**Hand-over after the visit to the garden-tool brand**

They want a robotic lawn mower that works inside a buried boundary wire. We make it under contract and they sell it under their label in DIY stores, 40,000 a year. Buyers have lawns of up to 600 m² and no wish to look after a machine.

What it must do:
- Cut a strip 180 mm wide. Cutting height runs from 30 to 60 mm, set from above without tools.
- Keep a 600 m² lawn down while working at most 12 hours a day.
- Climb 35 per cent.
- Run on 18 V and mow for one hour per charge, at 36 W on average.
- Notice trees and furniture before it touches them, and go home when it rains.
- Take its start time and a theft code at the mower itself.

What it must fit:
- The brand keeps its present dock. This reaches the mower from its right side with two sprung contacts, 84 mm apart along the direction of travel and 157.5 mm above the ground. It gives 21 V, limited to 1.5 A.
- Ready to run, the mower goes into a carton of 620 x 450 x 270 mm inside.
- One person carries it to the shed, so 10.5 kg at most.

Safety and weather:
- It stays out all season in sun, rain and wet clippings: IP24.
- IEC 60335-2-107 applies. The brand asks that the blades stand still within two seconds of a lift or a press on the stop button. The button must work wherever a palm lands on it.
- Roots, stones and a drop off a kerb are everyday events. Owners change blades themselves.

Price: 165 euros at our gate, with battery and without dock. They turned down an earlier offer on price alone, so every added motor or sensor has to earn its place.

**Design reasoning**

### What slope, kerb and stump ask

I plan for 9.3 kg. On 35 per cent (19.3°), with rolling drag of a tenth of the weight, two driven wheels must push 9.3 × 9.81 × (0.330 + 0.094) = 39 N. At a radius of 102.5 mm that is 1.98 N m each. At the brief's 10.5 kg it is 2.24 N m.

Two more cases size the structure:
- **Kerb:** three times the weight on one driven wheel, 274 N. A caster gets three times the front's third of it, 91 N.
- **Stump:** the most that both wheels can push, 2 × 4.5 N m / 0.1025 m = 88 N.

### Where the cutter goes, and what the price rules out

| Question | Option | Verdict |
|---|---|---|
| Cutter position | On the axle line, between the gear motors | 2 × (57 bellows + 110 motor with brake + 77 mount and wheel) = 488 mm before any wall. The carton allows 450. |
| | **170 mm ahead of the axle** | The motors lie behind it; 406 mm wide |
| Cutting height | Motor-driven lift | Another motor and driver for a setting changed a few times a year. Lost on price. |
| | Threaded ring round the cutter motor | Holds the cutter down as well as up, so a stone under it lifts the mower |
| | **Hand dial, cam and two arms** | The cutter rests by its weight and can rise |
| Collision | Floating shell with sensors | A second suspended shell with its mounts. Lost on price. |
| | **Rigid shell, hit read from wheel current and tilt sensor** | No second shell, but a light touch goes unnoticed, even on a child's foot. Before release the skirt needs a soft sensor strip round its front that stops blades and wheels at a light touch. |
| Blades | One fixed bar | A stone's shock goes straight into the spindle |
| | **Three swinging blades** | They fold back |

Two rear wheels drive and steer by their speed difference. Two casters trail in front. The battery stands behind the axle, which loads the driven wheels.

### Climbing on wet grass

Each wheel has a bought brushless gear motor, 169:1, 30 rpm, 2.5 N m rated and 4.5 peak. That covers 1.98 N m and gives 2π × 0.1025 × 0.5 = 0.32 m/s.

A 6001 ball bearing in the drive mount carries the 12 mm shaft, 36 mm inboard of the wheel's middle. The kerb load bends the shaft there with 274 × 35.9 = 9.8 N m, or 58 MPa. The gearbox's output bearing takes the tilting reaction, which its supplier must confirm.

Switched off on a slope, the mower would creep on its gears alone, and could reach a child or a drop. A spring therefore brakes each motor's rotor whenever the power is off. Parked on 35 per cent, a wheel must hold 9.3 × 9.81 × 0.330 × 0.1025 / 2 = 1.54 N m. The brake's 0.025 N m holds at least 169 × 0.025 = 4.2 N m there. Friction in the gears adds to that, so a parked wheel that is forced round may load the gearbox past its peak of 4.5 before the brake slips; the supplier must confirm that the gears bear it. Each brake has 18 mm on the motor's inner end, which leaves 4 of the 40 mm between the motors; the supplier must confirm that length.

If two thirds of the weight rests on the driven wheels, the slope needs a grip coefficient of about 0.67. The tyres therefore have two staggered rows of 24 lugs, 7 mm high.

The casters swivel on 7.8 mm steel stems. A stump pushing one wheel with 88 N, 57 mm below the lower bush, bends its stem with 5 N m, or 108 MPa. Lifted, a caster drops 8 mm and its magnet leaves a Hall switch.

### Blades that give way

A 45 W brushless motor turns the disc at 2,800 rpm, directly. Its rated 0.15 N m is 1.7 N at the blade tips. Blade corners reach 89.95 mm from the spindle, and each 2.9 g blade is held out by about 18 N.

The shield's rim stays 3 mm under the blades at both sides. It is raised in front to let grass in upright, and behind to let it out. In front the skirt adds a guard, with seven ribs behind its nose.

### Thirty millimetres by hand

The cam rises 30 mm in 270°, with a ball detent every 90°, so one click is 10 mm. I allow 12 N for the cutter unit's weight. Without friction that turns the cam back with 12 × 40 / 2π = 76 N mm. The detent holds about 170 N mm with its weakest spring.

Two parallel 60 mm arms keep the cutter level. They swing it 1.9 mm backward at mid-travel. The finger's 8 mm nose still covers the cam's 4 mm wall.

### A stop button that can't jam

The cap's stem is guided over 43.5 mm. With friction of 0.2 it would jam only if pressed 43.5 / (2 × 0.2) = 109 mm off axis, and the cap's top reaches about 40 mm. The spring gives about 10 N at rest and 15 N pressed.

A plate on the stem holds two series switches closed. Pressing the cap, or losing it, opens both, which cuts the supply to all three motors and brakes them through a resistor. The wheel brakes lose the same supply and close.

### Keeping water out

Tub and deck close on a 2.5 mm foam gasket in a 1.7 mm groove. Pins and slots centre the deck on the dial and let the two mouldings shrink differently. Everything wired outside this hull plugs into four sealed sockets in the deck's walls; the skirt's sensor needs a fifth. The dial's and the stop cap's wells have drains.

### Materials and processes at 40,000 a year

| Pieces | Material | Process |
|---|---|---|
| Tub, motor cup, blade shield, wheels | PP-GF30: stiff, cheap, takes up little water | Injection moulding |
| Hood, insert, pods, skirt, deck, dial and caps | ASA, for the sun | Injection moulding |
| Drive mounts, forks, arms, bracket, disc, hatch, contact holder | PA6-GF30, for load | Injection moulding |
| Tyres; wheel faces | TPE; PP | Overmoulded; injection moulding |
| Height cam | Acetal, for sliding | Injection moulding |
| Keypad plate, window | PC | Injection moulding |
| Stems, pins, blade screws, electrodes | Stainless 304 | Cold heading |
| Stop spring | Stainless 304 | Coiling |
| Blades; charging strips | Stainless 420; nickelled brass | Stamping |
| Blade hub | Aluminium 6061-T6 | Turning |
| Bellows and tower caps; key mat and eye sleeves | EPDM; silicone | Compression moulding |
| Gasket, hatch seal, pad | Foam | Die cutting |
| Four circuit boards | FR4 | Etching, then placing the components |

The large mouldings have 3.5 mm walls, with draft and thinner ribs. Drive mount, wheel and caster parts are the same left and right, which saves moulds.

Bought: motors, bearings, seals, battery, ultrasonic transducers, display, connectors and screws.

### Leads that move

The blade motor's leads have slack for 30 mm of travel. Deck and hood leads have loops, so they are plugged in while the part is held above its seat. Traps on the deck's roof pinch the hood's leads and keep them off the wheels.

### Building and servicing

1. Fit drive units, casters, cam, bellows and cutter unit to the tub, then hub, shield and disc.
2. Add the boards and their plugs.
3. Lay the gasket, fit the skirt, plug in the deck and tighten its 15 screws.
4. Fit dial, contacts, hood, wheels and battery.

A blade comes off with one screw and a 3 mm hex key. The battery is behind a hatch with six screws, and the hood comes off with the hull shut.

### Check against the brief

- **Cut 180 mm:** met, 179.9 mm.
- **Height 30 to 60 mm from above:** met, at four settings.
- **35 per cent:** motor torque met, 1.98 of 2.5 N m. Grip on wet grass to be tested, climbing and parked.
- **600 m² in 12 hours a day:** to be tested. It sweeps 0.32 m/s × 0.18 m, about 207 m² an hour, overlap included. Charging 2 Ah at 1.5 A takes at least 1.3 hours, so 12 hours hold about five of mowing.
- **18 V:** met.
- **One hour at 36 W:** met. Cells of 2 Ah would hold 36 Wh, with no reserve for ageing or even for the way home. The pack's cells of 3 Ah give 18 × 3 = 54 Wh, and 43 Wh once aged to 80 per cent; an hour draws 2 Ah of it, which sets the charging time above. Wheels and electronics take an estimated 12 W and the open wheel brakes 2 W, which leaves the cutter 22 W, about half its rating.
- **Obstacles:** to be tested. The two transducers look across the nose from 226 mm up, so low objects may be missed. If furniture is among them, the transducers must sit lower.
- **Boundary wire:** to be tested; pickups on the nose board sense it.
- **Rain:** two electrodes sense it; threshold to be tested.
- **Start time and code at the mower:** to be tested. Four keys and four digits are there; the menu is software.
- **Dock:** met in position; strips 84 mm apart, 157.5 mm up, on the right. Their edges are 1.5 mm thick, so whether the dock's contacts still meet them on worn tyres is to be tested.
- **Carton:** met, 550 x 406 x 239 mm.
- **10.5 kg:** met, 9.3 kg, which leaves 1.2 kg for the skirt's sensor.
- **IP24, IEC 60335-2-107, two-second stop:** to be tested.
- **A season of sun and wet clippings:** not shown. The PP wheel faces and the PC window and keypad plate need UV-stabilised grades and a weathering test; clogging under the shield needs a mowing test.
- **Stop button under any palm:** to be tested; the sum above speaks against jamming.
- **Roots, stones, kerb:** to be tested. By the sums above the wheel shaft reaches 58 MPa and the caster stem 108. Even mild steel yields only at about 235 and annealed 304 at about 205, so both hold at those loads. A kerb may give more than the three times the weight I assume, so shaft, gearbox and mouldings need drop tests.
- **Blades changed by the owner:** met, one screw each.
- **165 euros:** not costed, which quotes for mouldings and bought parts must settle before release; served by the rigid shell, the hand-set height and the parts shared left and right. The skirt's sensor, the wheel brakes and the larger cells add to the cost.

Noticing a light touch, as on a child's foot, is missed, and none may be sold until the skirt's sensor strip does it. Still to be worked out are how low the strip must reach to meet a foot without tearing off on a kerb, the force that trips it, and its lead's way to the fifth socket. The model has neither the strip nor that socket.

Weak spots, open until the first mouldings are tried:
- The hood's tail screws leave 0.9 mm of wall beside the gasket groove. If it fills badly or leaks, the screws must move outward.
- The cam has 0.35 mm of play on its post. If the dial wobbles, the post must be thicker.

design.py (build123d, millimetres) builds the pieces and their assembly, and ends with product, the parts list, where each made piece names the folder of its shop programs. Its other words: bodies: what moves as one, the first standing still; joins: how the copies of a body hold; joints: a tree, each at 0 in the pose drawn; holds_by: the pair that keeps a setting, or hand, or load; lifted: off the floor for this move; stops: copies that meet at the end of a range; loops: pins that close a linkage; couples: gears, screws, belts and cables; followers: pushed along until they touch; rolls: how it runs on the floor; springs: their two ends; cables: drawn only; order: each copy with the way it comes from, and how far; show: about six seconds of the product at work; along: threaded on before the wire is fixed; in_place: wound, tied or threaded where it sits; yearly: how many are made in a year; spec: the ratings, loads, sizes and flows of such a product; turn: leaves its place by turning; drives: what moves each axis; tools: tool points with their payload; unit: two parts of one bought reducer or screw. Part 1 of 4:

FILE: design.py
"""Robotic lawn mower, 180 mm cut. x forward, y left, z up; the origin lies on the ground under the rear axle."""

import functools
import math

from build123d import *


def tan(degrees):
    return math.tan(math.radians(degrees))


def polar(r, degrees):
    return r * math.cos(math.radians(degrees)), r * math.sin(math.radians(degrees))


def around(r, count, start=0):
    return [polar(r, start + k * 360 / count) for k in range(count)]


def both_sides(half):
    """A symmetric outline from its left half."""
    return [*half, *[(x, -y, *rest) for x, y, *rest in reversed(half)]]


def oblong(length, width, r=0, at=(0, 0)):
    return [(at[0] + sx * length / 2, at[1] + sy * width / 2, r) for sx, sy in ((-1, -1), (1, -1), (1, 1), (-1, 1))]


WALL = 3.5  # all large mouldings
SUB, KEEP = Mode.SUBTRACT, Mode.INTERSECT

# Thread-forming screws: shank, pilot hole, clearance hole, boss
BIG = dict(d=3.9, pilot=3.1, clear=4.4, boss=8)
SMALL = dict(d=2.9, pilot=2.3, clear=3.3, boss=6.5)

# Main axes
WHEEL_R, WHEEL_OUT, WHEEL_W = 102.5, 178, 38  # over the lugs; outer face; width
AXLE_Z = WHEEL_R
DIAL_X, STOP_X = 94, 5
CUTTER_X, CUT_D, CUT_HIGH, CUT_LOW = 170, 180, 60, 30
CASTER_X, CASTER_Y = 318, 75

# The crown that hood and top insert share: (x, z) on the centre line, and its radius across
CROWN = [(-150, 181), (-100, 212), (-51, 230), (10, 238), (80, 237), (152, 231), (230, 219), (304, 198), (361, 172), (420, 131)]
CROWN_R = 2000

# Hood. Outlines are control points of the left half, from the rear centre to the front centre.
# Side wall (x, y), and where the top ends inside the opening (x, y)
HOOD = [(-138, 0, -55, 0), (-138, 50, -55, 25), (-126, 120, -50, 50), (-111, 165, -45, 60), (-106, 183, -42, 64), (-92, 183, -38, 66),
        (-55, 182, -25, 72), (5, 182, 10, 80), (70, 182, 65, 80), (135, 182, 130, 78), (195, 182, 190, 74), (250, 182, 240, 68),
        (296, 180, 275, 60), (332, 164, 295, 52), (359, 136, 305, 46), (382, 108, 312, 40), (397, 88, 316, 34), (405, 62, 319, 25),
        (407, 30, 320, 12), (407, 0, 320, 0)]
HOOD_EDGE = 20  # the round between top and wall
# Shoulder facet: lower crease (x, y, z), upper crease (x, y, z)
SHOULDER = [(-136, 0, 172, -103, 0, 208), (-136, 60, 172, -101, 55, 207), (-124, 125, 174, -96, 118, 207), (-110, 173, 186, -96, 154, 208),
            (-99, 182, 191, -88, 160, 212), (-55, 180, 195, -52, 153, 224), (5, 179, 200, 5, 153, 233), (70, 179, 199, 65, 151, 233),
            (135, 180, 194, 130, 146, 228), (195, 180, 189, 190, 141, 221), (250, 181, 180, 245, 137, 212), (296, 179, 171, 285, 130, 200),
            (332, 163, 161, 318, 120, 189), (359, 136, 150, 345, 108, 176), (385, 109, 143, 369, 95, 165), (415, 88, 143, 397, 75, 163),
            (450, 50, 146, 430, 42, 167), (450, 0, 146, 430, 0, 167)]
SHOULDER_BULGE = 2
FLANK_Y, FLANK_Z = 180, 135  # the flat flank round the wheel arch, at this height
ARCH_R, FLARE_R, FLARE_SLOPE = 112, 121.5, 0.1
HOOD_HEM = [(-170, 166), (-100, 140), (95, 134), (140, 133), (200, 127), (335, 127), (376, 110), (440, 110)]  # lower edge (x, z)
CONTACT_BAY = [(110, 100), (110, 132.5), (143, 132.5, 8), (162, 188, 17), (200, 185, 100), (250, 179, 100), (296, 171, 100), (353, 149, 30), (375, 109.5, 18),
               (410, 109.5), (410, 100)]  # cut-out in the right flank (x, z, corner radius)
LEDGE = 10  # the insert's seat, under the crown
HOOD_TOWERS, TOWER_Z = [(150, 146), (150, -146)], 200
HOOD_NOSE_SCREWS = [(327, 125), (327, -125)]
HOOD_TAIL_SCREWS, TAIL_Z, TAIL_WAY = [(-116, 60), (-116, -60)], 165, 8.2  # their heads pass the tub's flange clear of the gasket's groove

# Top insert
SEAM = 1.4
INSERT_TAIL = [(-88, 0), (-88, 40), (-87, 78), (-85, 88), (-75, 92), (-47, 101), (-13, 110)]
POCKET_TAIL = [(-170, 0), (-170, 60), (-170, 114), (-140, 114), (-90, 114), (-50, 114), (-13, 113)]
INSERT_SIDE = [(15, 113), (50, 113), (88, 111), (125, 108), (150, 105), (163, 107), (180, 121), (195, 129), (208, 132), (230, 130), (255, 127),
               (278, 123), (290, 116), (296, 98), (302, 81), (312, 75), (325, 67), (336, 55), (343, 33), (343, 0)]
# Trough: rim (x, y), foot (x, y, z)
TROUGH = [(-78, 0, -42, 0, 217), (-78, 28, -41, 18, 217), (-76, 55, -37, 32, 217), (-65, 75, -28, 43, 216), (-35, 90, -12, 54, 215), (-3, 100, 8, 63, 212),
          (30, 102, 32, 68, 209), (70, 101, 70, 68, 208), (120, 97, 120, 67, 206), (180, 91, 180, 65, 198), (233, 85, 233, 62, 191), (275, 77, 268, 57, 185),
          (305, 69, 290, 50, 181), (322, 60, 302, 41, 179), (331, 45, 307, 30, 179), (334, 22, 309, 15, 179), (334, 0, 309, 0, 179)]
SCOOP = [(122, 0), (122, 40), (122, 62), (135, 72), (150, 79), (185, 77), (233, 71), (272, 65), (295, 57), (307, 43), (311, 22), (311, 0)]
SCOOP_Z, SCOOP_FALL = 197, 0.088  # floor at the rear, and its fall per mm
INSERT_SCREWS = [(x, s * y) for x, y in ((-68, 85), (60, 107), (282, 103)) for s in (1, -1)]
RAIN_X, RAIN_Z, RAIN_POCKET, RAIN_LEDGE, RAIN_PITCH, ELECTRODE_D, ELECTRODE_H = -63, 216, (15, 21), 1.4, 7, 2.5, 4.2
ELECTRODE_TAIL, TAIL_SOCKET_D, TAIL_SOCKET_L, TAIL_GRIP = 10, 4, 13, 5.5  # a crimped socket is pushed on each electrode's tail

# Console, the island of the deck: foot (x, y, z), top edge (x, y, z)
CONSOLE = [(-44, 0, 216, -35, 0, 221), (-43, 20, 216, -35, 16, 221), (-38, 35, 216, -31, 27, 221), (-28, 46, 215, -22, 37, 221), (-12, 57, 214, -6, 47, 221),
           (8, 66, 212, 12, 53, 221), (32, 70, 209, 34, 55, 221), (70, 70, 208, 70, 55, 221), (120, 69, 206, 120, 54, 221), (180, 66, 195, 180, 52, 218),
           (233, 61, 188, 225, 49, 212), (266, 57, 184, 250, 46, 209), (286, 51, 182, 262, 40, 207), (297, 39, 181, 267, 30, 206), (301, 20, 181, 268, 15, 205),
           (301, 0, 181, 268, 0, 205)]
CONSOLE_Z, CONSOLE_BREAK, CONSOLE_FALL = 221, 154, 0.13  # flat to the break, then falling
CONSOLE_GAP = 1.3

# Ultrasonic pod: foot (x, y, z) and top (x, y), from the inner front corner round the back to the outer front corner
POD = [(237, 86, 212, 233, 91), (215, 85, 214, 218, 93), (188, 86, 220, 204, 96), (170, 97, 223, 199, 102), (168, 112, 223, 198, 110),
       (186, 123, 219, 204, 116), (208, 130, 215, 216, 120), (230, 129, 211, 234, 121), (253, 126, 206, 250, 120)]
POD_CREASE = (254, 110, 206, 249, 110)
POD_TOP, POD_RIDGE_Y, POD_ROOF_R, POD_WALL, POD_EDGE, POD_CREASE_R = 238, 103, 45, 2.2, 0.8, 5
EYE, EYE_TOE = (243, 99, 226), 37  # the transducer's face, and how far it looks inward
EYE_D, SLEEVE_D, SLEEVE_RIM = 14, 17, 21
POD_SCREW, POD_PIN, POD_LEAD, POD_LEAD_D = (215, 112), (203, 104), (222, 100), 11  # the lead's hole passes its plug

# Bumper skirt: top of the band (x, y, z), foot of the wall (x, y, z), ledge (x, y, z), top of the wall z
SKIRT = [(104, 0, 74, 111, 0, 102, 117, 0, 119, 148), (104, 100, 74, 111, 95, 102, 117, 92, 119, 148), (104, 176, 74, 111, 162, 102, 117, 156, 119, 160),
         (96, 201, 74, 112, 180, 104, 118, 174, 119, 172), (122, 200, 106, 127, 180, 117, 130, 175, 120, 174), (148, 200, 105, 150, 180, 117, 151, 175, 120, 174),
         (172, 199, 106, 173, 180, 117, 173, 175, 120, 174), (178, 199, 91, 180, 181, 100, 181, 175, 120, 174), (187, 198, 76, 186, 184, 79, 189, 175, 120, 173),
         (204, 197, 77, 204, 184, 80, 204, 175, 120, 172), (250, 195, 79, 250, 183, 82, 246, 174, 118, 166), (298, 194, 81, 295, 183, 85, 288, 171, 115, 157),
         (327, 184, 82, 321, 174, 86, 313, 165, 113, 150), (349, 165, 82, 342, 157, 87, 335, 150, 112, 148), (369, 137, 82, 361, 131, 87, 355, 125, 111, 148),
         (391, 104, 82, 383, 98, 86, 378, 93, 111, 148), (408, 83, 81, 399, 77, 85, 392, 70, 111, 148), (410, 47, 80, 401, 45, 84, 394, 44, 111, 148),
         (410, 0, 80, 401, 0, 84, 394, 0, 111, 148)]
SKIRT_DRAFT, STEP_IN, STEP_UP = 3, 4, 3  # the band leans in; the ledge's width and rise
SKIRT_HEM = [(80, 68), (126, 45), (320, 52), (440, 52)]  # lower edge (x, z)
COMB, COMB_PITCH, COMB_Z = 7, 20, 48.5  # ribs behind the nose, whose tips stand under the hem
CONTACT_X, CONTACT_Y, CONTACT_PITCH = 240, -165, 84  # the holder's place in the right flank
CONTACTS = [CONTACT_X + s * CONTACT_PITCH / 2 for s in (-1, 1)]
HOLDER = [(22, -1.5, 5), (29, -11, 0.5), (55, -11, 0.5), (62, 8, 2)]  # one nose, from the wall between the two (x, y, corner radius)
HOLDER_H, HOLDER_BROW, HOLDER_WALL, HOLDER_LEDGE = 25.5, 22, 2.2, (29, 3, 2.2)  # the ledge round a strip: width, reach, wall
HOLDER_TABLE, HOLDER_EARS, STRIP_SCREW = (32, 21), (54, 27), 12
FIN_X, FIN_W = 26, 5  # the wedge behind the front strip
STRIP_Z, STRIP_T, STRIP_W, STRIP_TIP, STRIP_TAIL, STRIP_CORNER = 12.2, 1.5, 26, -21, 18, 2
SKIRT_RIBS, SKIRT_RIB_Z = [(170, 0, 90), (240, 0, 90), (282, 0, 90), (290, 46, 45), (300, 20, 0)], 90  # a point on each, and its heading

# Chassis tub and deck
TUB = [(-108, 112, 20), (309, 112, 30), (355, 66, 30)]  # the wall at the rim (x, y, corner radius)
RIM_Z, FLANGE = 148, 15.5  # the sealed joint
SHELF_Z = RIM_Z - WALL
BAY_Z, FLOOR_Z, STEP_X = 58, 93, 56  # undersides of the drive bay and of the front floor
RIM_TAIL = [(-117, 0), *[(x, s * y) for x, y in ((-115, 101), (-60, 121), (60, 121)) for s in (1, -1)]]
RIM_NOSE = [(x, s * y) for x, y in ((140, 121), (220, 121), (300, 121), (364, 40)) for s in (1, -1)]  # these hold the skirt too
ROOF = [(-130, 188), (100, 188), (310, 166.5), (370, 155)]
RIM_SLOT = (4.8, 6.8)  # the rim screws' slots let tub and deck differ by 0.5 %
RIM_PINS, RIM_PIN_D = [(DIAL_X, 121), (DIAL_X, -121), (364, 0)], 5  # in three slots, they centre the deck on the dial
VENT, VENT_Z = (-38, -70), 191  # over the buzzer, on a collar above the water on the roof
# Sealed sockets in the deck's side walls for all that is wired outside the hull: (x, side, key)
PORTS = {"left pod": (90, 1, "A"), "right pod": (90, -1, "A"), "rain": (115, 1, "B"), "charge": (115, -1, "B")}
PORT_Z, PORT_D, PORT_FLAT, PORT_TAIL, PORT_PLUG, PORT_PLUG_D = 168, 12, 5.5, 9, 28, 9.4  # M12 x 1; how far socket and plug reach in and out
WIRE_D = 1.6
# Traps on the deck's roof keep the hood's leads and their service loops off the wheels: (x, y, floor of the slot, heading)
TRAPS = {"left pod": (136, 99, 185.5, -42), "right pod": (136, -99, 185.5, 42), "rain front": (115, 98, 188.5, -90), "rain rear": (-40, 82, 188.5, 180)}
TRAP, TRAP_H, TRAP_SLOT, TRAP_LEAD_IN = (6, 5.6), 5, 1.35, 0.6  # the slot pinches the leads that a finger presses in
GASKET_W, GASKET_T, GASKET_AT, GROOVE_W, GROOVE_DEPTH = 3.2, 2.5, 0.6, 4.8, 1.7
DOME_IN, DOME_DRAFT = WALL + 1.5, 3  # the deck's wall and lip stand this far inside the tub's outer face
# Keypad, dial and stop cap
KEYPAD = [(-41, 29, 3), (-29, 41, 3), (41, 40, 17)]  # about its own centre (x, y, corner radius)
KEYPAD_X, KEYPAD_Z, KEYPAD_TILT, KEYPAD_T = 220, 207, 3, 2
KEYS_X, KEY_PITCH, KEY_STRIP, WINDOW_X, WINDOW = -18, 15, (15, 62), 13, (31, 62)
DIAL_Z, DIAL_H, DIAL_R, DIAL_FOOT_R, DIAL_RING_R, DIAL_CAP_R = 216, 22.5, 41, 45.5, 38.5, 28.5
DIAL_LANDS, DIAL_LAND_W, DIAL_FOOT_H, DIAL_WALL, CAP_DISH, CAP_T = 4, 20, 6, 2.4, 3, 1.8  # a land under each tick, and flutes between them
CAP_SEAM, CAP_HOOK_W, CAP_CATCH, CAP_BARB = 0.25, 6, 222.5, 0.55
CAP_KEY, CAP_KEY_R = (1.2, 8), 19  # three tongues that key the cap to the dial
WELL_R, WELL_Z, DRAIN = 48, 214, (15, 5)
STOP_CAP = [(-26, 22, 6), (10, 40, 8), (25, 38, 8)]  # at the console's face, about the stem (x, y, corner radius)
STOP_TOP, STOP_HEM, STOP_TRAVEL = 235.5, 216, 3
STOP_STEM, STOP_BOSS, STOP_RIBS, STOP_DRAIN = 7.9, 223.5, (0, 62, 105, 180, -105, -62), (6, 2.5)
STOP_SLEEVE = (174.5, 216)  # a bush in each end: the stem is guided over 43.5, more than the cap reaches to either side
SLEEVE_Z = 203  # lower end of the dial's sleeve

# Drive wheels, about their own middle
TREAD_R, RIM_R, FACE_R, LUGS, WHEEL_TURN = 95.5, 91, 82, 24, 6.5
WEB_Z, HUB_Z = 12.8, -20  # outer face of the web and inner end of the hub
FACE_RIBS, FACE_RIB_W, FACE_RING, FACE_WALL = 8, 3.4, 6, 2.2
FACE_FLOOR, FACE_FLAT_R, FACE_RISE, FACE_CORNER = 15, 62, 2, 4  # the pockets: flat inside this radius, rising outside it
BOSS_R, BOSS_Z, BOSS_TOP_R, BOSS_TOP = 53, 25, 42, 30  # the raised centre of the yellow face
HOOKS, HOOK_W, CATCH_Z, BARB = 6, 12, 3, 0.6

# Wheel drives, along the axle from the tub's pad
PAD_Y = TUB[0][1] + 0.1
MOUNT, MOUNT_T, MOUNT_SCREWS, MOUNT_BOSS, MOUNT_SEAT = (88, 70), 4, (36, 22), 12, 15  # cups in the mount sit on blind bosses of the tub
GEAR_D, GEAR_FLANGE, GEAR_PCD, GEAR_L, MOTOR_L, GEAR_RATIO = 42, 54, 44, 48, 44, 169
BRAKE_L = 18  # the holding brake on each motor's inner end; 4 mm stay free between the two
SHAFT_D, SHAFT_FLAT = 12, 4.5  # two flats, at this distance from the axis
BEARING_Z, BEARING_SEAT, SEAL_Z, SEAL_W = 7, 27.96, 17, 7  # 6001 bearing and 12 x 22 x 7 lip seal
NYLON_T = 0.8  # the sealing washers
WHEEL_Y = WHEEL_OUT - WHEEL_W / 2

# Casters
CASTER_R, CASTER_W, TRAIL, CASTER_DROP = 35, 24, 20, 8
FORK_W, FORK_SLOT, CROWN_Z, STEM_D, TOWER_TOP, STEM_TOP = 34, 26, 74, 8, 115, 129
STEM_PLAY, STEM_END, TOWER_D, TOWER_GRIP = 0.2, 7.4, 15.5, 5
BUSH_SEAT, BUSH_L, BUSH_FLANGE = 9.92, 9, 1  # flanged bush 8 x 10 x 10
PIN_D, PIN_GROOVE, STEM_GROOVE, CLIP_T = 6, 5, 6, 0.7  # DIN 6799 clips

# Cutter, drawn at 60 mm
CUP_Z, CUP_PART, CUP_TOP, CUP_R, CUP_BORE, COLLAR_R, COLLAR_TOP = 84, 162, 175, 39, 35.2, 46, 108
MOTOR_Z, MOTOR_D, MOTOR_H, MOTOR_PCD, SPINDLE_D, SHIELD_PCD = 94, 50, 62, 38, 10, 60
HUB_FLANGE, HUB_D, HUB_BOSS, HUB_PILOT, HUB_PCD, HUB_BORE = (69, 76), 40, (20, 83), (16, 66), 28, 8
PARALLEL_KEY_B, PARALLEL_KEY_H, PARALLEL_KEY_L, PARALLEL_KEY_CHAMFER = 2, 2, 10, 0.2  # DIN 6885 A
KEY_Z, KEY_FLOOR, KEYWAY = 75, 2.8, 5  # the key's middle; the floors of both keyways, from the axis
DISC_R, DISC_Z, SHIELD_R, SHIELD_RIM = 74, 63, 97, CUT_HIGH - 3
SHIELD_GAPS = [(28, 71), (-78, 68)]  # the rim is raised to z ahead of the first x, to let the grass in upright, and behind the second, to let it out
BLADE_L, BLADE_W, BLADE_T, BLADE_EYE, BLADE_BEVEL, SHOULDER_D, SHOULDER_L = 35, 18, 0.7, 9, 20, 6, 1.1
INSERT_HOLE, INSERT_KNURL, INSERT_L, INSERT_FLANGE = 5.6, 6.3, 8.2, (8, 1.1)  # flanged heat-set inserts M4 for the blade screws and the dial screw
INSERT_PROUD = 0.2  # a blade screw's shoulder seats on the brass, clear of the plastic
BLADE_R = round(math.sqrt((CUT_D / 2) ** 2 - (BLADE_W / 2) ** 2) - (BLADE_L - BLADE_EYE), 1)

# Height setting: a helical cam under the dial lifts the motor cup, which two H-shaped arms hold level
ARM_L, PIVOT_X, PIVOTS_Z, CHEEK_Y, CHEEK_T, ARM_Y, ARM_T, EYE_R = 60, 295, (125, 155), 17.7, 3.9, 22, 4, 6.3
LIFT = CUT_HIGH - CUT_LOW
ARM_ANGLE = math.degrees(math.asin(LIFT / 2 / ARM_L))
KNUCKLE_X = PIVOT_X - polar(ARM_L, ARM_ANGLE)[0]
BRACKET_Z, BRACKET_SCREWS = 106, [(x, s * 32) for x in (279, 297) for s in (1, -1)]
CAM_Z, CAM_R, CAM_WALL, CAM_TOP, DIAL_TURN = 152, 25, 4, 190, 270
CAM_LEAD = LIFT * 360 / DIAL_TURN
CAM_SHAFT, CAM_KEY, CAM_END = 16, (13.4, 10), 227.5
CAM_BORE, CAM_PLAY, CAM_POST_H = 13.7, 0.35, 15  # the cam's bearing on the tub's post
NOSE_R = 1.5  # the cup's finger where it rides on the cam
NOSE_Z = CAM_TOP + NOSE_R * math.hypot(1, CAM_LEAD / (2 * math.pi * (CAM_R - CAM_WALL)))
DETENT_R, DETENT_DIP, DETENT_COLUMN, DETENT_TOP = 21, 1, 11.5, CAM_Z - 1.4
PLUNGER_D, PLUNGER_L, DETENT_BALL, PLUNGER_STROKE = 6, 6, 5, 1.6  # press-in ball plunger, under its collar
DETENT = (DIAL_X - DETENT_R, 0)
BALL_Z = CAM_Z + DETENT_DIP - DETENT_BALL / 2
STOP_SPRING = dict(wire=1.4, outer=20.5, active_coils=3, free_length=19, fitted_length=13)
STOP_FLOOR, STOP_ROOF = STOP_HEM - STOP_TRAVEL, 233.2  # of the well, and of the cap's hollow
STOP_SEAT = STOP_FLOOR + STOP_SPRING["fitted_length"]
STOP_PLATE_T, STOP_PLATE_TOP = 1.5, STOP_SLEEVE[0] - BUSH_FLANGE

# Battery, hatch and boards
PACK, PACK_X, PACK_Z = (49, 114, 75), -62, 62
HATCH, HATCH_Z, HATCH_SCREWS = (82, 156), 56.6, [(PACK_X + s * x, y) for s in (-1, 1) for x, y in ((22, -71), (35.5, 0), (22, 71))]
HATCH_SEAL, HATCH_SEAL_W, HATCH_SEAL_T = (PACK[0] + 5, PACK[1] + 5), 4, 2  # inside
PACK_PAD = (28, 60, 7.5)
PACK_GROOVE, PACK_GROOVE_Y, PACK_PLAY = (3, 4), 24, 0.2  # two grooves (depth, width) in the pack's rear face run on rails in the bay
BLADES_Y, BLADE_SLOT = (-9, 0, 9), (7.4, 1.6)  # the terminals, and their slots in the pack
SOCKET_X, SOCKET_Z, SOCKET_SCREWS = -76, 148, 21
BOARD_T = 1.6
MAIN_BOARD = dict(z=150, outline=oblong(110, 170, 4), holes=[(-46, 50), (-46, -50), (38, 70), (38, -70)])
NOSE_BOARD = dict(z=133.5, outline=both_sides([(308, 90, 2), (320, 90, 2), (345, 65, 2)]), holes=[(330, 45), (330, -45)])
DISPLAY_BOARD = dict(z=193.6, outline=oblong(78, 80, 3, (219, 0)), holes=[(x, y) for x in (186, 252) for y in (34, -34)])
STOP_BOARD = dict(z=182.5, outline=oblong(42, 60, 3, (STOP_X - 6, 0)), holes=[(STOP_X, 24), (STOP_X, -24)], windows=[((STOP_X, 0), 17.5)])
FUSE = (-43, -14.5)
SWITCH_Y, SWITCH_TOP, SWITCH_TRAVEL, SWITCH_PITCH = 12, 10.7, 2.7, 4.4
SWITCH_HELD = STOP_PLATE_TOP - (STOP_BOARD["z"] - SWITCH_TOP)  # the plate holds both switches in and closed until the cap is pressed
SWITCH_PINS = [(STOP_X + 1.5 + k * SWITCH_PITCH, s * SWITCH_Y) for s in (1, -1) for k in (-1, 0, 1)]
CLIPS, CLIP_Z, CLIP_REACH = [(120, 80), (240, 80)], 108, 10

# Connectors: JST series (pitch, room at the ends, width, height, height with the plug), and each socket (board, series, ways, x, y, turn)
SERIES = {"XH": (2.5, 4.9, 5.75, 7, 10), "VH": (3.96, 3.9, 8.5, 10.9, 16.5)}
SOCKETS = {
    "battery": (MAIN_BOARD, "VH", 3, -45, 0, 90), "blade": (MAIN_BOARD, "VH", 3, 47, -47, 90),
    "left wheel": (MAIN_BOARD, "XH", 10, -5, 66, 0), "right wheel": (MAIN_BOARD, "XH", 10, -5, -66, 0),
    "blade Hall": (MAIN_BOARD, "XH", 6, 47, -26, 90), "to nose": (MAIN_BOARD, "XH", 6, 47, 47, 90), "to display": (MAIN_BOARD, "XH", 8, 47, 24, 90),
    "nose": (NOSE_BOARD, "XH", 6, 316, 30, 90), "display": (DISPLAY_BOARD, "XH", 8, 222, 34, 0),
    "charge": (MAIN_BOARD, "XH", 2, 22, -65, 0), "right pod": (MAIN_BOARD, "XH", 2, 22, -76, 0), "left pod": (MAIN_BOARD, "XH", 2, 22, 76, 0),
    "rain": (MAIN_BOARD, "XH", 2, 22, 65, 0), "to stop": (MAIN_BOARD, "XH", 2, -45, 30, 90), "stop": (STOP_BOARD, "XH", 2, STOP_X - 21, 0, 90)}


# ---------------------------------------------------------------- Ways of shaping


def peg(at, z0, z1, d0, d1=None):
    """A cylinder or cone along z, d0 across at z0 and d1 at z1."""
    base = Plane((at[0], at[1], z0), z_dir=(0, 0, 1 if z1 > z0 else -1))
    return Solid.make_cylinder(d0 / 2, abs(z1 - z0), base) if d1 in (None, d0) else Solid.make_cone(d0 / 2, d1 / 2, abs(z1 - z0), base)


def boss(at, tip, root, d, draft=0.7):
    """A boss, d across at its tip, that widens toward its root."""
    return peg(at, tip, root, d, d + 2 * abs(root - tip) * tan(draft))


def pilot(at, mouth, floor, screw):
    """A deep cored hole for a thread-forming screw: it has its size 10 mm in, and half a degree of draft."""
    way, slope = math.copysign(1, floor - mouth), 2 * tan(0.55)
    return peg(at, mouth - way, floor, screw["pilot"] + 11 * slope, screw["pilot"] - (abs(floor - mouth) - 10) * slope)


def rod(start, way, length, d):
    return Solid.make_cylinder(d / 2, length, Plane(start, z_dir=way))


def brick(x0, x1, y0, y1, z0, z1):
    return Solid.make_box(abs(x1 - x0), abs(y1 - y0), abs(z1 - z0), Plane((min(x0, x1), min(y0, y1), min(z0, z1))))


def grown(corners, grow):
    """The corners (x, y, radius) of an outline, moved outward."""
    points = [Vector(c[0], c[1]) for c in corners]
    turn = math.copysign(1, sum(a.cross(b).Z for a, b in zip(points, points[1:] + points[:1])))
    moved = []
    for k, p in enumerate(points):
        u, v = (p - points[k - 1]).normalized(), (points[(k + 1) % len(points)] - p).normalized()
        p = p + Vector(u.Y + v.Y, -u.X - v.X) * (turn * grow / (1 + u.dot(v)))
        r = corners[k][2] if len(corners[k]) > 2 else 0
        moved.append((p.X, p.Y, r and max(r + grow * math.copysign(1, u.cross(v).Z * turn), 0.4)))
    return moved


def rounded(corners, grow=0):
    """The wire through corners (x, y, radius) in the xy plane, grown outward."""
    points = [Vector(c[0], c[1]) for c in corners]
    bends = []
    for k, (x, y, r) in enumerate(grown(corners, grow)):
        p, u, v = Vector(x, y), (points[k] - points[k - 1]).normalized(), (points[(k + 1) % len(points)] - points[k]).normalized()
        half = math.acos(max(-1, min(1, u.dot(v)))) / 2
        back = r * math.tan(half)
        bends.append((p - u * back, p + (v - u).normalized() * (r / math.cos(half) - r), p + v * back) if r else (p, p, p))
    edges = []
    for (a, mid, b), (c, _, _) in zip(bends, bends[1:] + bends[:1]):
        edges += [Edge.make_three_point_arc(a, mid, b)] if (a - b).length > 1e-6 else []
        edges += [Edge.make_line(b, c)] if (b - c).length > 1e-6 else []
    return Wire(edges)


def stack(corners, *levels):
    """A solid through one outline at several levels (z, how far it has grown there)."""
    return Solid.make_loft([rounded(corners, grow).moved(Pos(0, 0, z)) for z, grow in levels], ruled=True)


def drafted(corners, z0, z1, draft=1, grow=0):
    """An outline drawn from z0 to z1; a positive draft narrows it on the way."""
    return stack(corners, (z0, grow), (z1, grow - abs(z1 - z0) * tan(draft)))


def across(profile, y0, y1):
    """A side profile (x, z, radius) drawn from y0 to y1."""
    return Solid.extrude(Plane.XZ.offset(-y0) * Face(rounded(profile)), (0, y1 - y0, 0))


def turned(profile):
    """A half section (r, z, radius) revolved about z."""
    return Solid.revolve(Plane.XZ * Face(rounded(profile)), 360, Axis.Z)


def arcs(profile, width, count, r, root, tip):
    """Evenly spaced short arcs of a turned section near the radius r, which narrow from the level root toward the level tip."""
    arc = turned(profile) & drafted(oblong(r, width, at=(r, 0)), root, tip, 0.6)
    return [Rot(0, 0, k * 360 / count) * arc for k in range(count)]


def between_ribs(r0, r1, ribs, width, corner, at_r, top, floor, draft):
    """The drafted hollow between two of a ring's evenly spaced ribs, with round corners at the radius at_r."""
    with BuildSketch() as ring:
        Circle(r1)
        Circle(r0, mode=SUB)
        with PolarLocations(r1 / 2 + 1, ribs):
            Rectangle(r1, width, mode=SUB)
        fillet([v for v in ring.vertices() if abs(math.hypot(v.X, v.Y) - at_r) < 0.01], corner)
    return Pos(0, 0, top) * Rot(180, 0, 0) * Solid.extrude_taper(ring.faces()[0], (0, 0, top - floor), draft)


def half_curve(points, side):
    """One half of a smooth symmetric outline, from its control points."""
    p = [Vector(q.X, side * q.Y, q.Z) for q in points]
    first, last = (p[0] * 2 + p[1]) / 3, (p[-1] * 2 + p[-2]) / 3
    poles = [Vector(first.X, 0, first.Z), first, *p[1:-1], last, Vector(last.X, 0, last.Z)]
    return Edge.make_bspline(poles, [0] * 3 + list(range(len(p))) + [len(p) - 1] * 3, 3)


def skin(*rings):
    """A solid lofted through symmetric outlines, of which the first and the last are flat. A pair (control, ring) reaches its ring in a curve."""
    faces, last = [], rings[0]
    for ring in rings[1:]:
        control, ring = ring if isinstance(ring, tuple) else (None, ring)
        for side in (1, -1):
            if control:
                middle = [(a + c * 2 + b) / 4 for a, c, b in zip(last, control, ring)]
                faces += Shell.make_loft([Wire([half_curve(r, side)]) for r in (last, middle, ring)]).faces()
            else:
                faces.append(Face.make_surface_from_curves(half_curve(last, side), half_curve(ring, side)))
        last = ring
    faces += [Face(Wire([half_curve(r, 1), half_curve(r, -1)])) for r in (rings[0], last)]
    return Solid(Shell(faces)).fix()


def heading(ring, k):
    """The direction of an outline at its control point k."""
    if k in (0, len(ring) - 1):
        return Vector(0, 1 if k == 0 else -1, 0)
    return ((ring[k] - ring[k - 1]).normalized() + (ring[k + 1] - ring[k]).normalized()).normalized()


def widened(ring, by, z=None, lift=0):
    """An outline grown in plan by a length (or by a function of each point), and laid flat at z or lifted."""
    plan = [Vector(p.X, p.Y) for p in ring]
    out = [Vector(0, 0, 1).cross(heading(plan, k)) for k in range(len(ring))]
    return [Vector(p.X, p.Y, p.Z + lift if z is None else z) + n * (by(p) if callable(by) else by) for p, n in zip(ring, out)]


def carried(ring, z, draft):
    """An outline carried to the level z on a wall that leans in as it rises."""
    return widened(ring, lambda p: (p.Z - z) * tan(draft), z)


def sunk(rings, wall):
    """The outlines of a rising skin, moved a wall's thickness into its solid."""
    out = []
    for i, ring in enumerate(rings):
        out.append([])
        for k, p in enumerate(ring):
            ways = [b[k] - a[k] for a, b in zip(rings[max(i - 1, 0):], rings[max(i - 1, 0) + 1:i + 2])]
            normals = [w.cross(heading(ring, k)).normalized() for w in ways]
            m, n = normals[0], normals[-1]
            out[-1].append(p - (m + n) * (wall / (1 + m.dot(n))))
    return out


def beyond(a, b, share):
    """The outline that lies past b, seen from a."""
    return [q + (q - p) * share for p, q in zip(a, b)]


def flat(points, z=0):
    return [Vector(p[0], p[1], z) for p in points]


def sleeve(ring, z0, z1, at, draft):
    """A prism on an outline that has its size at the level `at`."""
    ring = [Vector(p.X, p.Y, at) for p in ring]
    return skin(carried(ring, z0, draft), carried(ring, z1, draft))


@functools.cache
def crown_line():
    line = Edge.make_spline([Vector(x, 0, z) for x, z in CROWN])
    return line, [line.position_at(k / 200) for k in range(201)]


def crown_z(x, y):
    points = crown_line()[1]
    a, b = next(((a, b) for a, b in zip(points, points[1:]) if b.X >= x), points[-2:])
    return a.Z + (b.Z - a.Z) * (x - a.X) / (b.X - a.X) - y * y / (2 * CROWN_R)


@functools.cache
def under_crown(depth=0):
    """All that lies deeper than this under the crown."""
    line, points = crown_line()
    floor = [points[-1], Vector(points[-1].X, 0, 60), Vector(points[0].X, 0, 60), points[0]]
    side = Wire([line, *[Edge.make_line(a, b) for a, b in zip(floor, floor[1:])]])
    return Solid.make_loft([side.moved(Pos(0, y, -depth - y * y / (2 * CROWN_R))) for y in (-200, 0, 200)])


def on_crown(ring):
    return [Vector(p.X, p.Y, crown_z(p.X, p.Y)) for p in ring]


def moulded(outside, inside):
    """A shell is what the cavity's side leaves, less what the core's side takes."""
    with BuildPart() as shell:
        add(outside)
        add(inside, mode=SUB)
    return shell.part


# ---------------------------------------------------------------- Hood, top insert, pods, skirt


@functools.cache
def hood_body(wall=0):
    """The hood as a solid: rounded shell, shoulder facets, wheel flares and flat flanks."""
    edge, inner = on_crown(flat(HOOD)), on_crown(flat([row[2:] for row in HOOD]))
    low = widened(edge, HOOD_EDGE * tan(1.5), lift=-HOOD_EDGE)
    high = on_crown([p + (q - p).normalized() * HOOD_EDGE for p, q in zip(edge, inner)])
    halfway = [(p + q) / 2 for p, q in zip(high, inner)]
    swell = [m * 2 - p for m, p in zip(on_crown(halfway), halfway)]
    foot, low, edge, high, swell, inner = sunk([carried(low, 80, 1.5), low, edge, high, swell, inner], wall)
    lower, upper = [Vector(r[:3]) for r in SHOULDER], [Vector(r[3:]) for r in SHOULDER]
    start, end = beyond(upper, lower, 0.35), beyond(lower, upper, 0.4)
    start, bulge, end = sunk([start, [(p + q) / 2 for p, q in zip(start, end)], end], wall)
    start, end, bulge = [widened(r, by, lift=by) for r, by in ((start, -SHOULDER_BULGE), (end, -SHOULDER_BULGE), (bulge, 2 * SHOULDER_BULGE))]
    with BuildPart() as body:
        add(skin(widened(foot, 0, 80 - wall), low, (edge, high), (swell, inner), widened(inner, -8, 250)))
        add(skin(widened(start, 0, 60), start, (bulge, end), widened(end, 0, 270)), mode=KEEP)
        for side in (1, -1):
            ends = []
            for y in (FLANK_Y + 5, FLANK_Y - 30):
                r = FLARE_R + (FLANK_Y - y) * FLARE_SLOPE - wall * math.hypot(1, FLARE_SLOPE)
                a, top, b = [Vector(x, side * y, AXLE_Z + z) for x, z in (polar(r, t) for t in (35, 90, 138))]
                ends.append(Wire([Edge.make_three_point_arc(a, top, b), Edge.make_line(b, a)]))
            add(Solid.make_loft(ends, ruled=True))
        add(stack(oblong(800, 2 * (FLANK_Y - wall), at=(130, 0)), (40, (FLANK_Z - 40) * tan(1)), (290, (FLANK_Z - 290) * tan(1))), mode=KEEP)
    return body.part


def hood_pocket(wall=0):
    with BuildPart() as pocket:
        add(sleeve(widened(flat(POCKET_TAIL + INSERT_SIDE), SEAM / 2 + wall), 150 - wall, 262, 215, -1))
        add(under_crown(LEDGE + wall), mode=SUB)
    return pocket.part


def insert_seat(at):
    """The level at which a boss of the top insert stands in its cup in the hood."""
    return round(crown_z(*at) - LEDGE - 5)


@functools.cache
def hood_outside():
    with BuildPart() as hood:
        add(hood_body())
        add(hood_pocket(), mode=SUB)
        add(sleeve(widened(flat(TROUGH), -3), 140, 265, 215, -1), mode=SUB)  # opening for the trough
        for at in INSERT_SCREWS:
            add([boss(at, insert_seat(at), insert_seat(at) + 11, SMALL["boss"] + 0.6, 1), peg(at, insert_seat(at) - 8, insert_seat(at) + 1, SMALL["clear"])], mode=SUB)
        add([boss((POD_LEAD[0], s * POD_LEAD[1]), 190, 225, POD_LEAD_D) for s in (1, -1)], mode=SUB)  # for the pods' leads
    return hood.part


def hood_screws():
    return [(at, z) for places, z in ((HOOD_TOWERS, TOWER_Z), (HOOD_NOSE_SCREWS, SHELF_Z), (HOOD_TAIL_SCREWS, TAIL_Z)) for at in places]


@functools.cache
def hood_inside():
    with BuildPart() as room:
        add(hood_body(WALL))
        add(hood_pocket(WALL), mode=SUB)
        add(across([(HOOD_HEM[0][0], 50), HOOD_HEM[0], *[(x, z, 25) for x, z in HOOD_HEM[1:-1]], HOOD_HEM[-1], (HOOD_HEM[-1][0], 50)], -230, 230))
        add(across(CONTACT_BAY, -230, -60))
        add([rod((0, s * (WHEEL_OUT - WHEEL_W - 6), AXLE_Z), (0, s, 0), 96, 2 * ARCH_R) for s in (1, -1)])
        for at, z in hood_screws():
            roof = hood_roof(at)
            add(boss(at, z, roof + 6, BIG["boss"], 0.5), mode=SUB)
            add(pilot(at, z, roof - 1, BIG))
        add([boss(at, insert_seat(at) - 2.5, insert_seat(at) + 8, SMALL["boss"] + 5, 1) for at in INSERT_SCREWS], mode=SUB)
    return room.part


def hood_roof(at):
    """The level of the hood's inner face over a place."""
    hits = hood_body(WALL).find_intersection_points(Axis((at[0], at[1], 0), (0, 0, 1)))
    inner = max(p.Z for p, _ in hits)
    return min(inner, crown_z(*at) - LEDGE - WALL) if abs(at[1]) < POCKET_TAIL[-1][1] else inner


def make_hood():
    return moulded(hood_outside(), hood_inside())


def trough(wall=0):
    rim, foot = on_crown(flat(TROUGH)), [Vector(r[2:]) for r in TROUGH]
    foot, rim = sunk([beyond(rim, foot, 0.15), beyond(foot, rim, 0.2)], -wall)
    return skin(widened(foot, -6, 168 - wall), foot, rim, widened(rim, 1, 262))


def scoop(wall=0):
    edge = widened(flat(SCOOP), wall)
    floor = [Vector(p.X, p.Y, SCOOP_Z - wall - (p.X - SCOOP[0][0]) * SCOOP_FALL) for p in edge]
    return skin(floor, carried(floor, 258, -6))


def rain_pocket(wall=0):
    outline, ledge = oblong(*RAIN_POCKET, 5, (RAIN_X, 0)), RAIN_Z + RAIN_LEDGE
    if wall:
        return drafted(outline, RAIN_Z - wall, RAIN_Z + 12, -8, wall - RAIN_LEDGE)
    return drafted(outline, ledge, RAIN_Z + 12, -8) + drafted(outline, ledge, RAIN_Z, 8, -RAIN_LEDGE)


def electrode_places():
    return [(RAIN_X, s * RAIN_PITCH / 2) for s in (1, -1)]


def pod_seat():
    return round(crown_z(*POD_SCREW) - WALL - 1.5)


@functools.cache
def insert_outside():
    with BuildPart() as insert:
        add(sleeve(widened(flat(INSERT_TAIL + INSERT_SIDE), -SEAM / 2), 150, 255, 215, 1))
        add(under_crown(), mode=KEEP)
        add(trough(), mode=SUB)
        add(scoop(), mode=SUB)
        add(sleeve(widened(flat(CONSOLE), CONSOLE_GAP), 140, 265, 200, -0.6), mode=SUB)
        add(rain_pocket(), mode=SUB)
        add([peg(at, RAIN_Z - 6, RAIN_Z + 1, ELECTRODE_D - 0.1) for at in electrode_places()], mode=SUB)
        for s in (1, -1):
            add([peg((x, s * y), 205, 235, d) for (x, y), d in ((POD_SCREW, SMALL["clear"]), (POD_PIN, 3.3), (POD_LEAD, POD_LEAD_D))], mode=SUB)
    return insert.part


@functools.cache
def insert_inside():
    with BuildPart() as room:
        add(sleeve(widened(flat(INSERT_TAIL + INSERT_SIDE), -SEAM / 2 - 2.4), 145, 250, 215, 1))
        add(under_crown(WALL), mode=KEEP)
        add(under_crown(LEDGE - 0.2))
        add(trough(WALL), mode=SUB)
        add(scoop(WALL), mode=SUB)
        add(rain_pocket(WALL), mode=SUB)
        for at in INSERT_SCREWS:
            add(boss(at, insert_seat(at), crown_z(*at) - 1, SMALL["boss"] - 0.5, 0.6), mode=SUB)
            add(peg(at, insert_seat(at) - 1, crown_z(*at) - 3.5, SMALL["pilot"]))
        add([boss((POD_SCREW[0], s * POD_SCREW[1]), pod_seat(), pod_seat() + 3.5, 7, 2) for s in (1, -1)], mode=SUB)
    return room.part


def make_top_insert():
    return moulded(insert_outside(), insert_inside())


def pod_body(wall=0):
    """The left pod as a solid: a lofted nacelle with two flat front facets, under a round roof."""
    levels = []
    for z in (204 - wall, POD_TOP + 2):
        points = [Vector(r[:3]) + (Vector(*r[3:], POD_TOP) - Vector(r[:3])) * ((z - r[2]) / (POD_TOP - r[2])) for r in [*POD, POD_CREASE]]
        levels.append(points)
    rings = [[], []]
    for k in range(len(POD) + 1):
        rise = levels[1][k] - levels[0][k]
        for ring, points in zip(rings, levels):
            sides = [(points[k] - points[k - 1]).normalized(), (points[(k + 1) % len(points)] - points[k]).normalized()]
            m, n = [Vector(0, 0, 1).cross(u) / abs(u.cross(rise).normalized().dot(Vector(0, 0, 1).cross(u))) for u in sides]
            ring.append(points[k] - (m + n) * (wall / (1 + sides[0].dot(sides[1]))))
    count = len(POD) - 3
    wires = [Wire([Edge.make_bspline(r[:-1], [0] * 3 + list(range(count + 1)) + [count] * 3, 3), Edge.make_line(r[-2], r[-1]), Edge.make_line(r[-1], r[0])]) for r in rings]
    with BuildPart() as body:
        add(Solid.make_loft(wires, ruled=True))
        fillet(body.edges().sort_by_distance((rings[0][-1] + rings[1][-1]) / 2)[0], POD_CREASE_R - wall)
        add(rod((100, POD_RIDGE_Y, POD_TOP - POD_ROOF_R), (1, 0, 0), 200, 2 * (POD_ROOF_R - wall)), mode=KEEP)
        if not wall:
            fillet(body.faces().sort_by(Axis.Z)[-1].edges(), POD_EDGE)
    return body.part


def eye_place(side):
    """z looks out of the transducer's face."""
    return Plane((EYE[0], side * EYE[1], EYE[2]), z_dir=(*polar(1, -side * EYE_TOE), 0)).location


def handed(shape, side):
    return shape if side > 0 else shape.mirror(Plane.XZ)


def pod_bore(side):
    """The sleeve's bore, and the flat seat for its rim."""
    return eye_place(side) * turned([(0, -7), (SLEEVE_D / 2, -7), (SLEEVE_D / 2, -2), (SLEEVE_RIM / 2 + 0.2, -2), (SLEEVE_RIM / 2 + 2, 90), (0, 90)])


@functools.cache
def pod_inside(side):
    with BuildPart() as room:
        add(pod_body(POD_WALL))
        add(Pos(EYE) * Rot(0, 0, -EYE_TOE) * Rot(0, -1, 0) * brick(-3.6, 20, -40, 40, -30, 15), mode=SUB)  # the wall behind the sleeve's seat
        add(boss(POD_SCREW, 205, POD_TOP, SMALL["boss"] - 0.5, 0.6), mode=SUB)
        add(pilot(POD_SCREW, crown_z(*POD_SCREW) - 1, POD_TOP - 4, SMALL))
        add(under_crown(-0.05))
        add(boss(POD_PIN, crown_z(*POD_PIN) - WALL, POD_TOP, 3, 0.5), mode=SUB)
    return handed(room.part, side)


def make_pod(side):
    with BuildPart() as pod:
        add(handed(pod_body(), side))
        add(pod_inside(side), mode=SUB)
        add(pod_bore(side), mode=SUB)
    return pod.part


def make_left_pod():
    return make_pod(1)


def make_right_pod():
    return make_pod(-1)


def skirt_rings():
    band, foot, ledge = [[Vector(r[k:k + 3]) for r in SKIRT] for k in (0, 3, 6)]
    step = widened(ledge, -STEP_IN, lift=STEP_UP)
    return [carried(band, 36, SKIRT_DRAFT), band, foot, ledge, step, carried(step, SHELF_Z, 1.5)]


def holder_screws():
    return [(CONTACT_X + s * HOLDER_EARS[0], CONTACT_Y + HOLDER_EARS[1]) for s in (1, -1)]


@functools.cache
def skirt_outside():
    *rings, shelf = skirt_rings()
    top = [q + (p - q) * ((row[9] - q.Z) / (p.Z - q.Z)) for p, q, row in zip(shelf, rings[-1], SKIRT)]
    with BuildPart() as skirt:
        add(skin(*rings, top, widened(top, -1.9), widened(shelf, -3.1, SHELF_Z)))
        add(drafted(both_sides(TUB), SHELF_Z + 40, 24, 1, 3.4), mode=SUB)  # the tub hangs in here
        add(drafted(oblong(40, 2 * (TUB[0][1] + FLANGE + 1), at=(115, 0)), SHELF_Z, SHELF_Z + 40, -2), mode=SUB)
        add(drafted(oblong(2 * HOLDER[-1][0] + 2, 40, at=(CONTACT_X, CONTACT_Y - 5)), SHELF_Z, SHELF_Z + 40, -1), mode=SUB)  # window for the contacts
        add([boss(at, TOWER_Z, SHELF_Z - 1, 14.5, 1) for at in HOOD_TOWERS])
        add([peg(at, TOWER_Z - 6, TOWER_Z + 1, BIG["clear"]) for at in HOOD_TOWERS], mode=SUB)
        add([peg(at, SHELF_Z - 6, SHELF_Z + 1, BIG["clear"]) for at in HOOD_NOSE_SCREWS], mode=SUB)
        add([peg(at, SHELF_Z - 14, SHELF_Z + 1, BIG["pilot"]) for at in RIM_NOSE], mode=SUB)
        add([peg(at, SHELF_Z - 11, SHELF_Z + 1, SMALL["pilot"]) for at in holder_screws()], mode=SUB)
    return skirt.part

@functools.cache
def skirt_inside():
    rings = sunk(skirt_rings(), WALL)
    with BuildPart() as room:
        add(skin(widened(rings[0], 0, 32), *rings[1:-1], widened(rings[-1], 0, SHELF_Z - WALL)))
        add(across([(SKIRT_HEM[0][0], 10), *SKIRT_HEM, (SKIRT_HEM[-1][0], 10)], -230, 230))
        add([boss(at, TOWER_Z - WALL, SHELF_Z - 6, 9.5, 1) for at in HOOD_TOWERS])
        add(drafted(both_sides(TUB), SHELF_Z - 1, SKIRT_RIB_Z, 1, 5.7), mode=SUB)  # inner wall
        rib = drafted(oblong(210, 2.4, at=(105, 0)), SHELF_Z - 1, SKIRT_RIB_Z, 0.55)
        add([Pos(x, s * y) * Rot(0, 0, s * way) * rib for x, y, way in SKIRT_RIBS for s in (1, -1)], mode=SUB)
        nose, hem = SKIRT[-1][0], SKIRT_HEM[-1][1]
        tooth = across([(nose - 15, 100), (nose - 14, hem + 8, 6), (nose - 7, COMB_Z, 2), (nose - 1.5, COMB_Z, 1), (nose - 1, hem + 0.5), (nose - 1, 100)], -2, 2) & drafted(oblong(40, 1.8, at=(nose, 0)), COMB_Z - 1, 101, -0.6)
        add([Pos(0, (k - (COMB - 1) / 2) * COMB_PITCH) * tooth for k in range(COMB)], mode=SUB)
        add([boss(at, SHELF_Z - 13, SHELF_Z - 1, BIG["boss"]) for at in RIM_NOSE], mode=SUB)
        add([boss(at, SHELF_Z - 10, SHELF_Z - 1, SMALL["boss"]) for at in holder_screws()], mode=SUB)
    return room.part


def make_bumper_skirt():
    return moulded(skirt_outside(), skirt_inside())


# ---------------------------------------------------------------- Tub and deck


def tub_body(wall=0):
    """The tub's walls and stepped floor, with rounded lower edges."""
    with BuildPart() as body:
        add(drafted(both_sides(TUB), RIM_Z + 2 * wall, 40, 1, (2 * tan(1) - 1) * wall))
        add(across([(-140, BAY_Z + wall), (STEP_X - 4 - wall, BAY_Z + wall, 8 - wall), (STEP_X - wall, FLOOR_Z + wall, 7 + wall), (380, FLOOR_Z + wall), (380, 170), (-140, 170)], -140, 140), mode=KEEP)
        walls = [f for f in body.faces() if abs(f.normal_at().Z + tan(1)) < 0.003]
        fillet([e for f in walls for e in f.edges() if e.center().Z < FLOOR_Z + wall + 1 and sum(e in g.edges() for g in walls) == 1], 6 - wall)
    return body.part


def caster_places():
    return [(CASTER_X, s * CASTER_Y) for s in (1, -1)]


def board_posts():
    """Hollow posts (place, floor, top) for the main board's front edge and the nose board."""
    return [(at, BAY_Z, MAIN_BOARD["z"]) for at in MAIN_BOARD["holes"] if at[0] > 0] + [(at, FLOOR_Z, NOSE_BOARD["z"]) for at in NOSE_BOARD["holes"]]


def cam_post():
    r, top = (CAM_BORE - CAM_PLAY) / 2, CAM_Z + CAM_POST_H
    tip = r - CAM_POST_H * tan(0.6)
    return turned([(0, CAM_Z - 1), (r, CAM_Z - 1), (r, CAM_Z), (tip, top - 0.8), (tip - 0.8, top), (0, top)])


def battery_bay(wall=0):
    return drafted(oblong(PACK[0] + 4, PACK[1] + 4, 4, (PACK_X, 0)), BAY_Z - 1, PACK_Z + PACK[2] + wall, 0.7, wall)


def battery_guides():
    """Two rails on the bay's rear wall, which take the pack one way round only, and two ribs opposite. They close on the pack as it nears the terminals."""
    (depth, width), top, low = PACK_GROOVE, PACK_Z + PACK[2], PACK_Z + 4
    rail = oblong(8, width - 2 * PACK_PLAY, at=(PACK_X - PACK[0] / 2 + depth - PACK_PLAY - 4, 0))
    rib = oblong(5, 3.2, at=(PACK_X + PACK[0] / 2 + PACK_PLAY + 2.5, 0))
    lean = (top - low) * tan(0.55)
    return [Pos(0, s * PACK_GROOVE_Y) * stack(guide, (low, -lean - 0.5), (low + 2, -lean), (top + 1, 0)) for guide in (rail, rib) for s in (1, -1)]


def rim_slot(at, width, length, top, bottom):
    """A slot that points at the dial's axis, about which tub and deck shrink and swell."""
    return Pos(*at) * Rot(0, 0, math.degrees(math.atan2(at[1], at[0] - DIAL_X))) * drafted(oblong(length, width, width / 2), bottom, top, -0.6)


def rim_pins():
    r, top = RIM_PIN_D / 2, RIM_Z + 7
    return [Pos(*at) * turned([(0, RIM_Z - 1), (r, RIM_Z - 1), (r - 0.05, top - 3), (r - 1.7, top), (0, top)]) for at in RIM_PINS]


def socket_screws():
    return [(SOCKET_X, s * SOCKET_SCREWS) for s in (1, -1)]


def mount_screws():
    return [(x, y) for x, y, _ in oblong(2 * MOUNT_SCREWS[0], 2 * MOUNT_SCREWS[1])]


def mount_boss():
    r = BIG["boss"] / 2
    return turned([(0, -1), (r + 0.55, -1), (r + 0.55, 0), (r + 0.15, 0.4), (r, MOUNT_BOSS - 0.4), (r - 0.4, MOUNT_BOSS), (0, MOUNT_BOSS)])


def drive_holes(side):
    """The bore for a gear motor, and the blind holes for its mount's screws."""
    return [mount_at(side) * hole for hole in (peg((0, 0), -8, 4, GEAR_FLANGE + 0.4), *[pilot(at, MOUNT_BOSS, -1.8, BIG) for at in mount_screws()])]


@functools.cache
def tub_outside():
    with BuildPart() as tub:
        add(tub_body())
        add(stack(both_sides(TUB), (SHELF_Z - 3, -1), (SHELF_Z, 2)))
        add(drafted(both_sides(TUB), RIM_Z, SHELF_Z, 1, FLANGE))
        pad = [(x + math.copysign(0.8, x) * (z > 0), z + AXLE_Z, r) for x, z, r in oblong(MOUNT[0] + 1, MOUNT[1] + 2, 8)]
        add([across(pad, s * (PAD_Y - 3), s * PAD_Y) for s in (1, -1)])
        add([mount_at(s) * Pos(*at) * mount_boss() for s in (1, -1) for at in mount_screws()])
        add([boss(at, SHELF_Z - 11, SHELF_Z + 1, BIG["boss"]) for at in RIM_TAIL] + rim_pins())
        add(brick(-100, 345, -105, 105, RIM_Z - 1, 175) & drafted(both_sides(TUB), RIM_Z - 1, 175, 0, -8))  # stock for the posts that rise past the rim
        add(battery_bay(), mode=SUB)
        add(battery_guides())
        add([peg(at, BAY_Z - 1, BAY_Z + 12, BIG["pilot"]) for at in HATCH_SCREWS], mode=SUB)
        add([boss(at, top - 12, base - 1, 3.6, 2) for at, base, top in board_posts()], mode=SUB)
        add([boss((DIAL_X, 0), CAM_Z - WALL, FLOOR_Z - 1, 14, 1), boss((DIAL_X, 0), CAM_Z + 12, CAM_Z - WALL - 1, 8, 1)], mode=SUB)
        add(boss(DETENT, DETENT_TOP - PLUNGER_L - 1 - WALL, FLOOR_Z - 1, 6.4, 1), mode=SUB)
        add(boss((CUTTER_X, 0), COLLAR_TOP + 1, FLOOR_Z - 1, 2 * (COLLAR_R - WALL), 1), mode=SUB)
        add([peg(at, FLOOR_Z - 1, TOWER_TOP + 1, BUSH_SEAT) for at in caster_places()], mode=SUB)
    return tub.part


@functools.cache
def tub_inside():
    floor, roof = FLOOR_Z + WALL, PACK_Z + PACK[2] + WALL
    with BuildPart() as room:
        add(tub_body(WALL))
        add(brick(-170, 420, -170, 170, RIM_Z, 200))
        add(drafted(both_sides(TUB), RIM_Z, RIM_Z - GROOVE_DEPTH, 1, GASKET_AT + GROOVE_W / 2) - drafted(both_sides(TUB), RIM_Z, RIM_Z - GROOVE_DEPTH, -1, GASKET_AT - GROOVE_W / 2))
        add([battery_bay(WALL), *rim_pins()], mode=SUB)
        for s in (1, -1):  # floor ribs
            add(drafted(oblong(232, 2.2, at=(184, s * 62)), floor - 1, floor + 10, 1), mode=SUB)
            add([drafted(oblong(2.4, 10, at=(x, s * (TUB[0][1] - 6))), floor - 1, RIM_Z - 6, 0.6) for x in range(100, 300, 40)], mode=SUB)  # wall ribs
            add([drafted(oblong(STEP_X + 33, 2.4, at=((STEP_X - 37) / 2, s * y)), BAY_Z + 2, AXLE_Z - GEAR_D / 2 - 1, 0.6) for y in (30, 52)], mode=SUB)  # under the gear motors
        add(drafted(oblong(2.2, 124, at=(262, 0)), floor - 1, floor + 8, 1), mode=SUB)
        add(drafted(oblong(2.6, 2 * TUB[0][1] - 3, at=(STEP_X + 5, 0)), floor - 2, RIM_Z - 10, 0.6), mode=SUB)  # bulkhead
        add(boss((CUTTER_X, 0), COLLAR_TOP, floor - 1, 2 * COLLAR_R - 0.2, 0.6), mode=SUB)
        add([boss((DIAL_X, 0), CAM_Z, floor - 1, 20, 1), Pos(DIAL_X, 0) * cam_post()], mode=SUB)
        add(boss(DETENT, DETENT_TOP, floor - 1, DETENT_COLUMN, 1), mode=SUB)
        add(drafted(oblong(2.4, 34, at=DETENT), CAM_Z - 12, floor - 1, -0.6), mode=SUB)  # backs the column when the dial is forced against it
        add(peg(DETENT, DETENT_TOP - PLUNGER_L - 1, CAM_Z, PLUNGER_D - 0.06))
        add([boss(at, TOWER_TOP, floor - 1, TOWER_D, 1) for at in caster_places()], mode=SUB)
        braces = [oblong(2.2, 2 * TUB[0][1], at=(CASTER_X, 0)), *[oblong(100, 2.2, at=at) for at in caster_places()]]
        add([drafted(brace, TOWER_TOP - TOWER_GRIP - 0.5, floor - 1, -0.6) for brace in braces], mode=SUB)  # they take a caster's knock
        add([boss(at, BAY_Z + 14.5, BAY_Z + 2, BIG["boss"]) for at in HATCH_SCREWS], mode=SUB)
        bosses = [(at, floor, BRACKET_Z, BIG) for at in BRACKET_SCREWS] + [(at, floor, CLIP_Z, BIG) for at in CLIPS]
        bosses += [(at, roof, MAIN_BOARD["z"], SMALL) for at in MAIN_BOARD["holes"] if at[0] < 0] + [(at, roof, SOCKET_Z, SMALL) for at in socket_screws()]
        add([boss(at, top, base - 1, screw["boss"]) for at, base, top, screw in bosses], mode=SUB)
        add([boss(at, top, base + 2, SMALL["boss"] + 0.5, 2) for at, base, top in board_posts()], mode=SUB)
        add([peg(at, base - 1, top + 1, screw["pilot"]) for at, base, top, screw in bosses] + [peg(at, top - 10, top + 1, SMALL["pilot"]) for at, _, top in board_posts()])
        add(drafted(oblong(10.4, 28.4, 1, (SOCKET_X, 0)), roof - 6, roof + 1, -1))
        add([peg(at, SHELF_Z - 14, RIM_Z + 1, BIG["pilot"]) for at in RIM_TAIL] + [rim_slot(at, *RIM_SLOT, RIM_Z + 1, SHELF_Z - 2) for at in RIM_NOSE])
        add([peg(at, SHELF_Z - 1, RIM_Z + 1, TAIL_WAY) for at in HOOD_TAIL_SCREWS])
    return room.part


def make_chassis_tub():
    with BuildPart() as tub:
        add(tub_outside())
        add(tub_inside(), mode=SUB)
        add(drive_holes(1) + drive_holes(-1), mode=SUB)
    return tub.part


def make_rim_gasket():
    with BuildPart() as gasket:
        add(drafted(both_sides(TUB), 0, GASKET_T, 0, GASKET_AT + GASKET_W / 2))
        add(drafted(both_sides(TUB), 0, GASKET_T, 0, GASKET_AT - GASKET_W / 2), mode=SUB)
    return gasket.part


def dome(wall=0):
    with BuildPart() as body:
        add(drafted(both_sides(TUB), RIM_Z - 2 * wall, 200, DOME_DRAFT, -DOME_IN - wall + 2 * wall * tan(DOME_DRAFT)))
        add(across([(ROOF[0][0], 120), *[(x, z - wall, r) for (x, z), r in zip(ROOF, (0, 200, 100, 0))], (ROOF[-1][0], 120)], -140, 140), mode=KEEP)
    return body.part


def console(wall=0):
    foot, top = [Vector(r[:3]) for r in CONSOLE], [Vector(r[3:]) for r in CONSOLE]
    base, foot, top = sunk([carried(foot, 160, 1), foot, beyond(foot, top, 0.3)], wall)
    level, end = CONSOLE_Z - wall, 320
    with BuildPart() as body:
        add(skin(widened(base, 0, 160 - wall), foot, top, widened(top, -2, 240)))
        add(across([(-80, 140), (-80, level), (CONSOLE_BREAK, level), (end, level - (end - CONSOLE_BREAK) * CONSOLE_FALL), (end, 140)], -100, 100), mode=KEEP)
    return body.part


KEYPAD_PLACE = Location((KEYPAD_X, 0, KEYPAD_Z), (0, KEYPAD_TILT, 0))


def keypad_recess(wall=0):
    mouth = [(-62, 32, 3), (-42, 46, 3), (43, 43, 17)]
    levels = [(KEYPAD, -wall, 0.2 + 0.6 * wall), (KEYPAD, KEYPAD_T - wall, 0.4 + 0.7 * wall), (mouth, 14 - wall, 0.4 + 0.7 * wall), (mouth, 20, 2 + 0.7 * wall)]
    return KEYPAD_PLACE * Solid.make_loft([rounded(both_sides(half), grow).moved(Pos(0, 0, z)) for half, z, grow in levels], ruled=True)


def stop_outline():
    return [(x + STOP_X, y, r) for x, y, r in both_sides(STOP_CAP)]
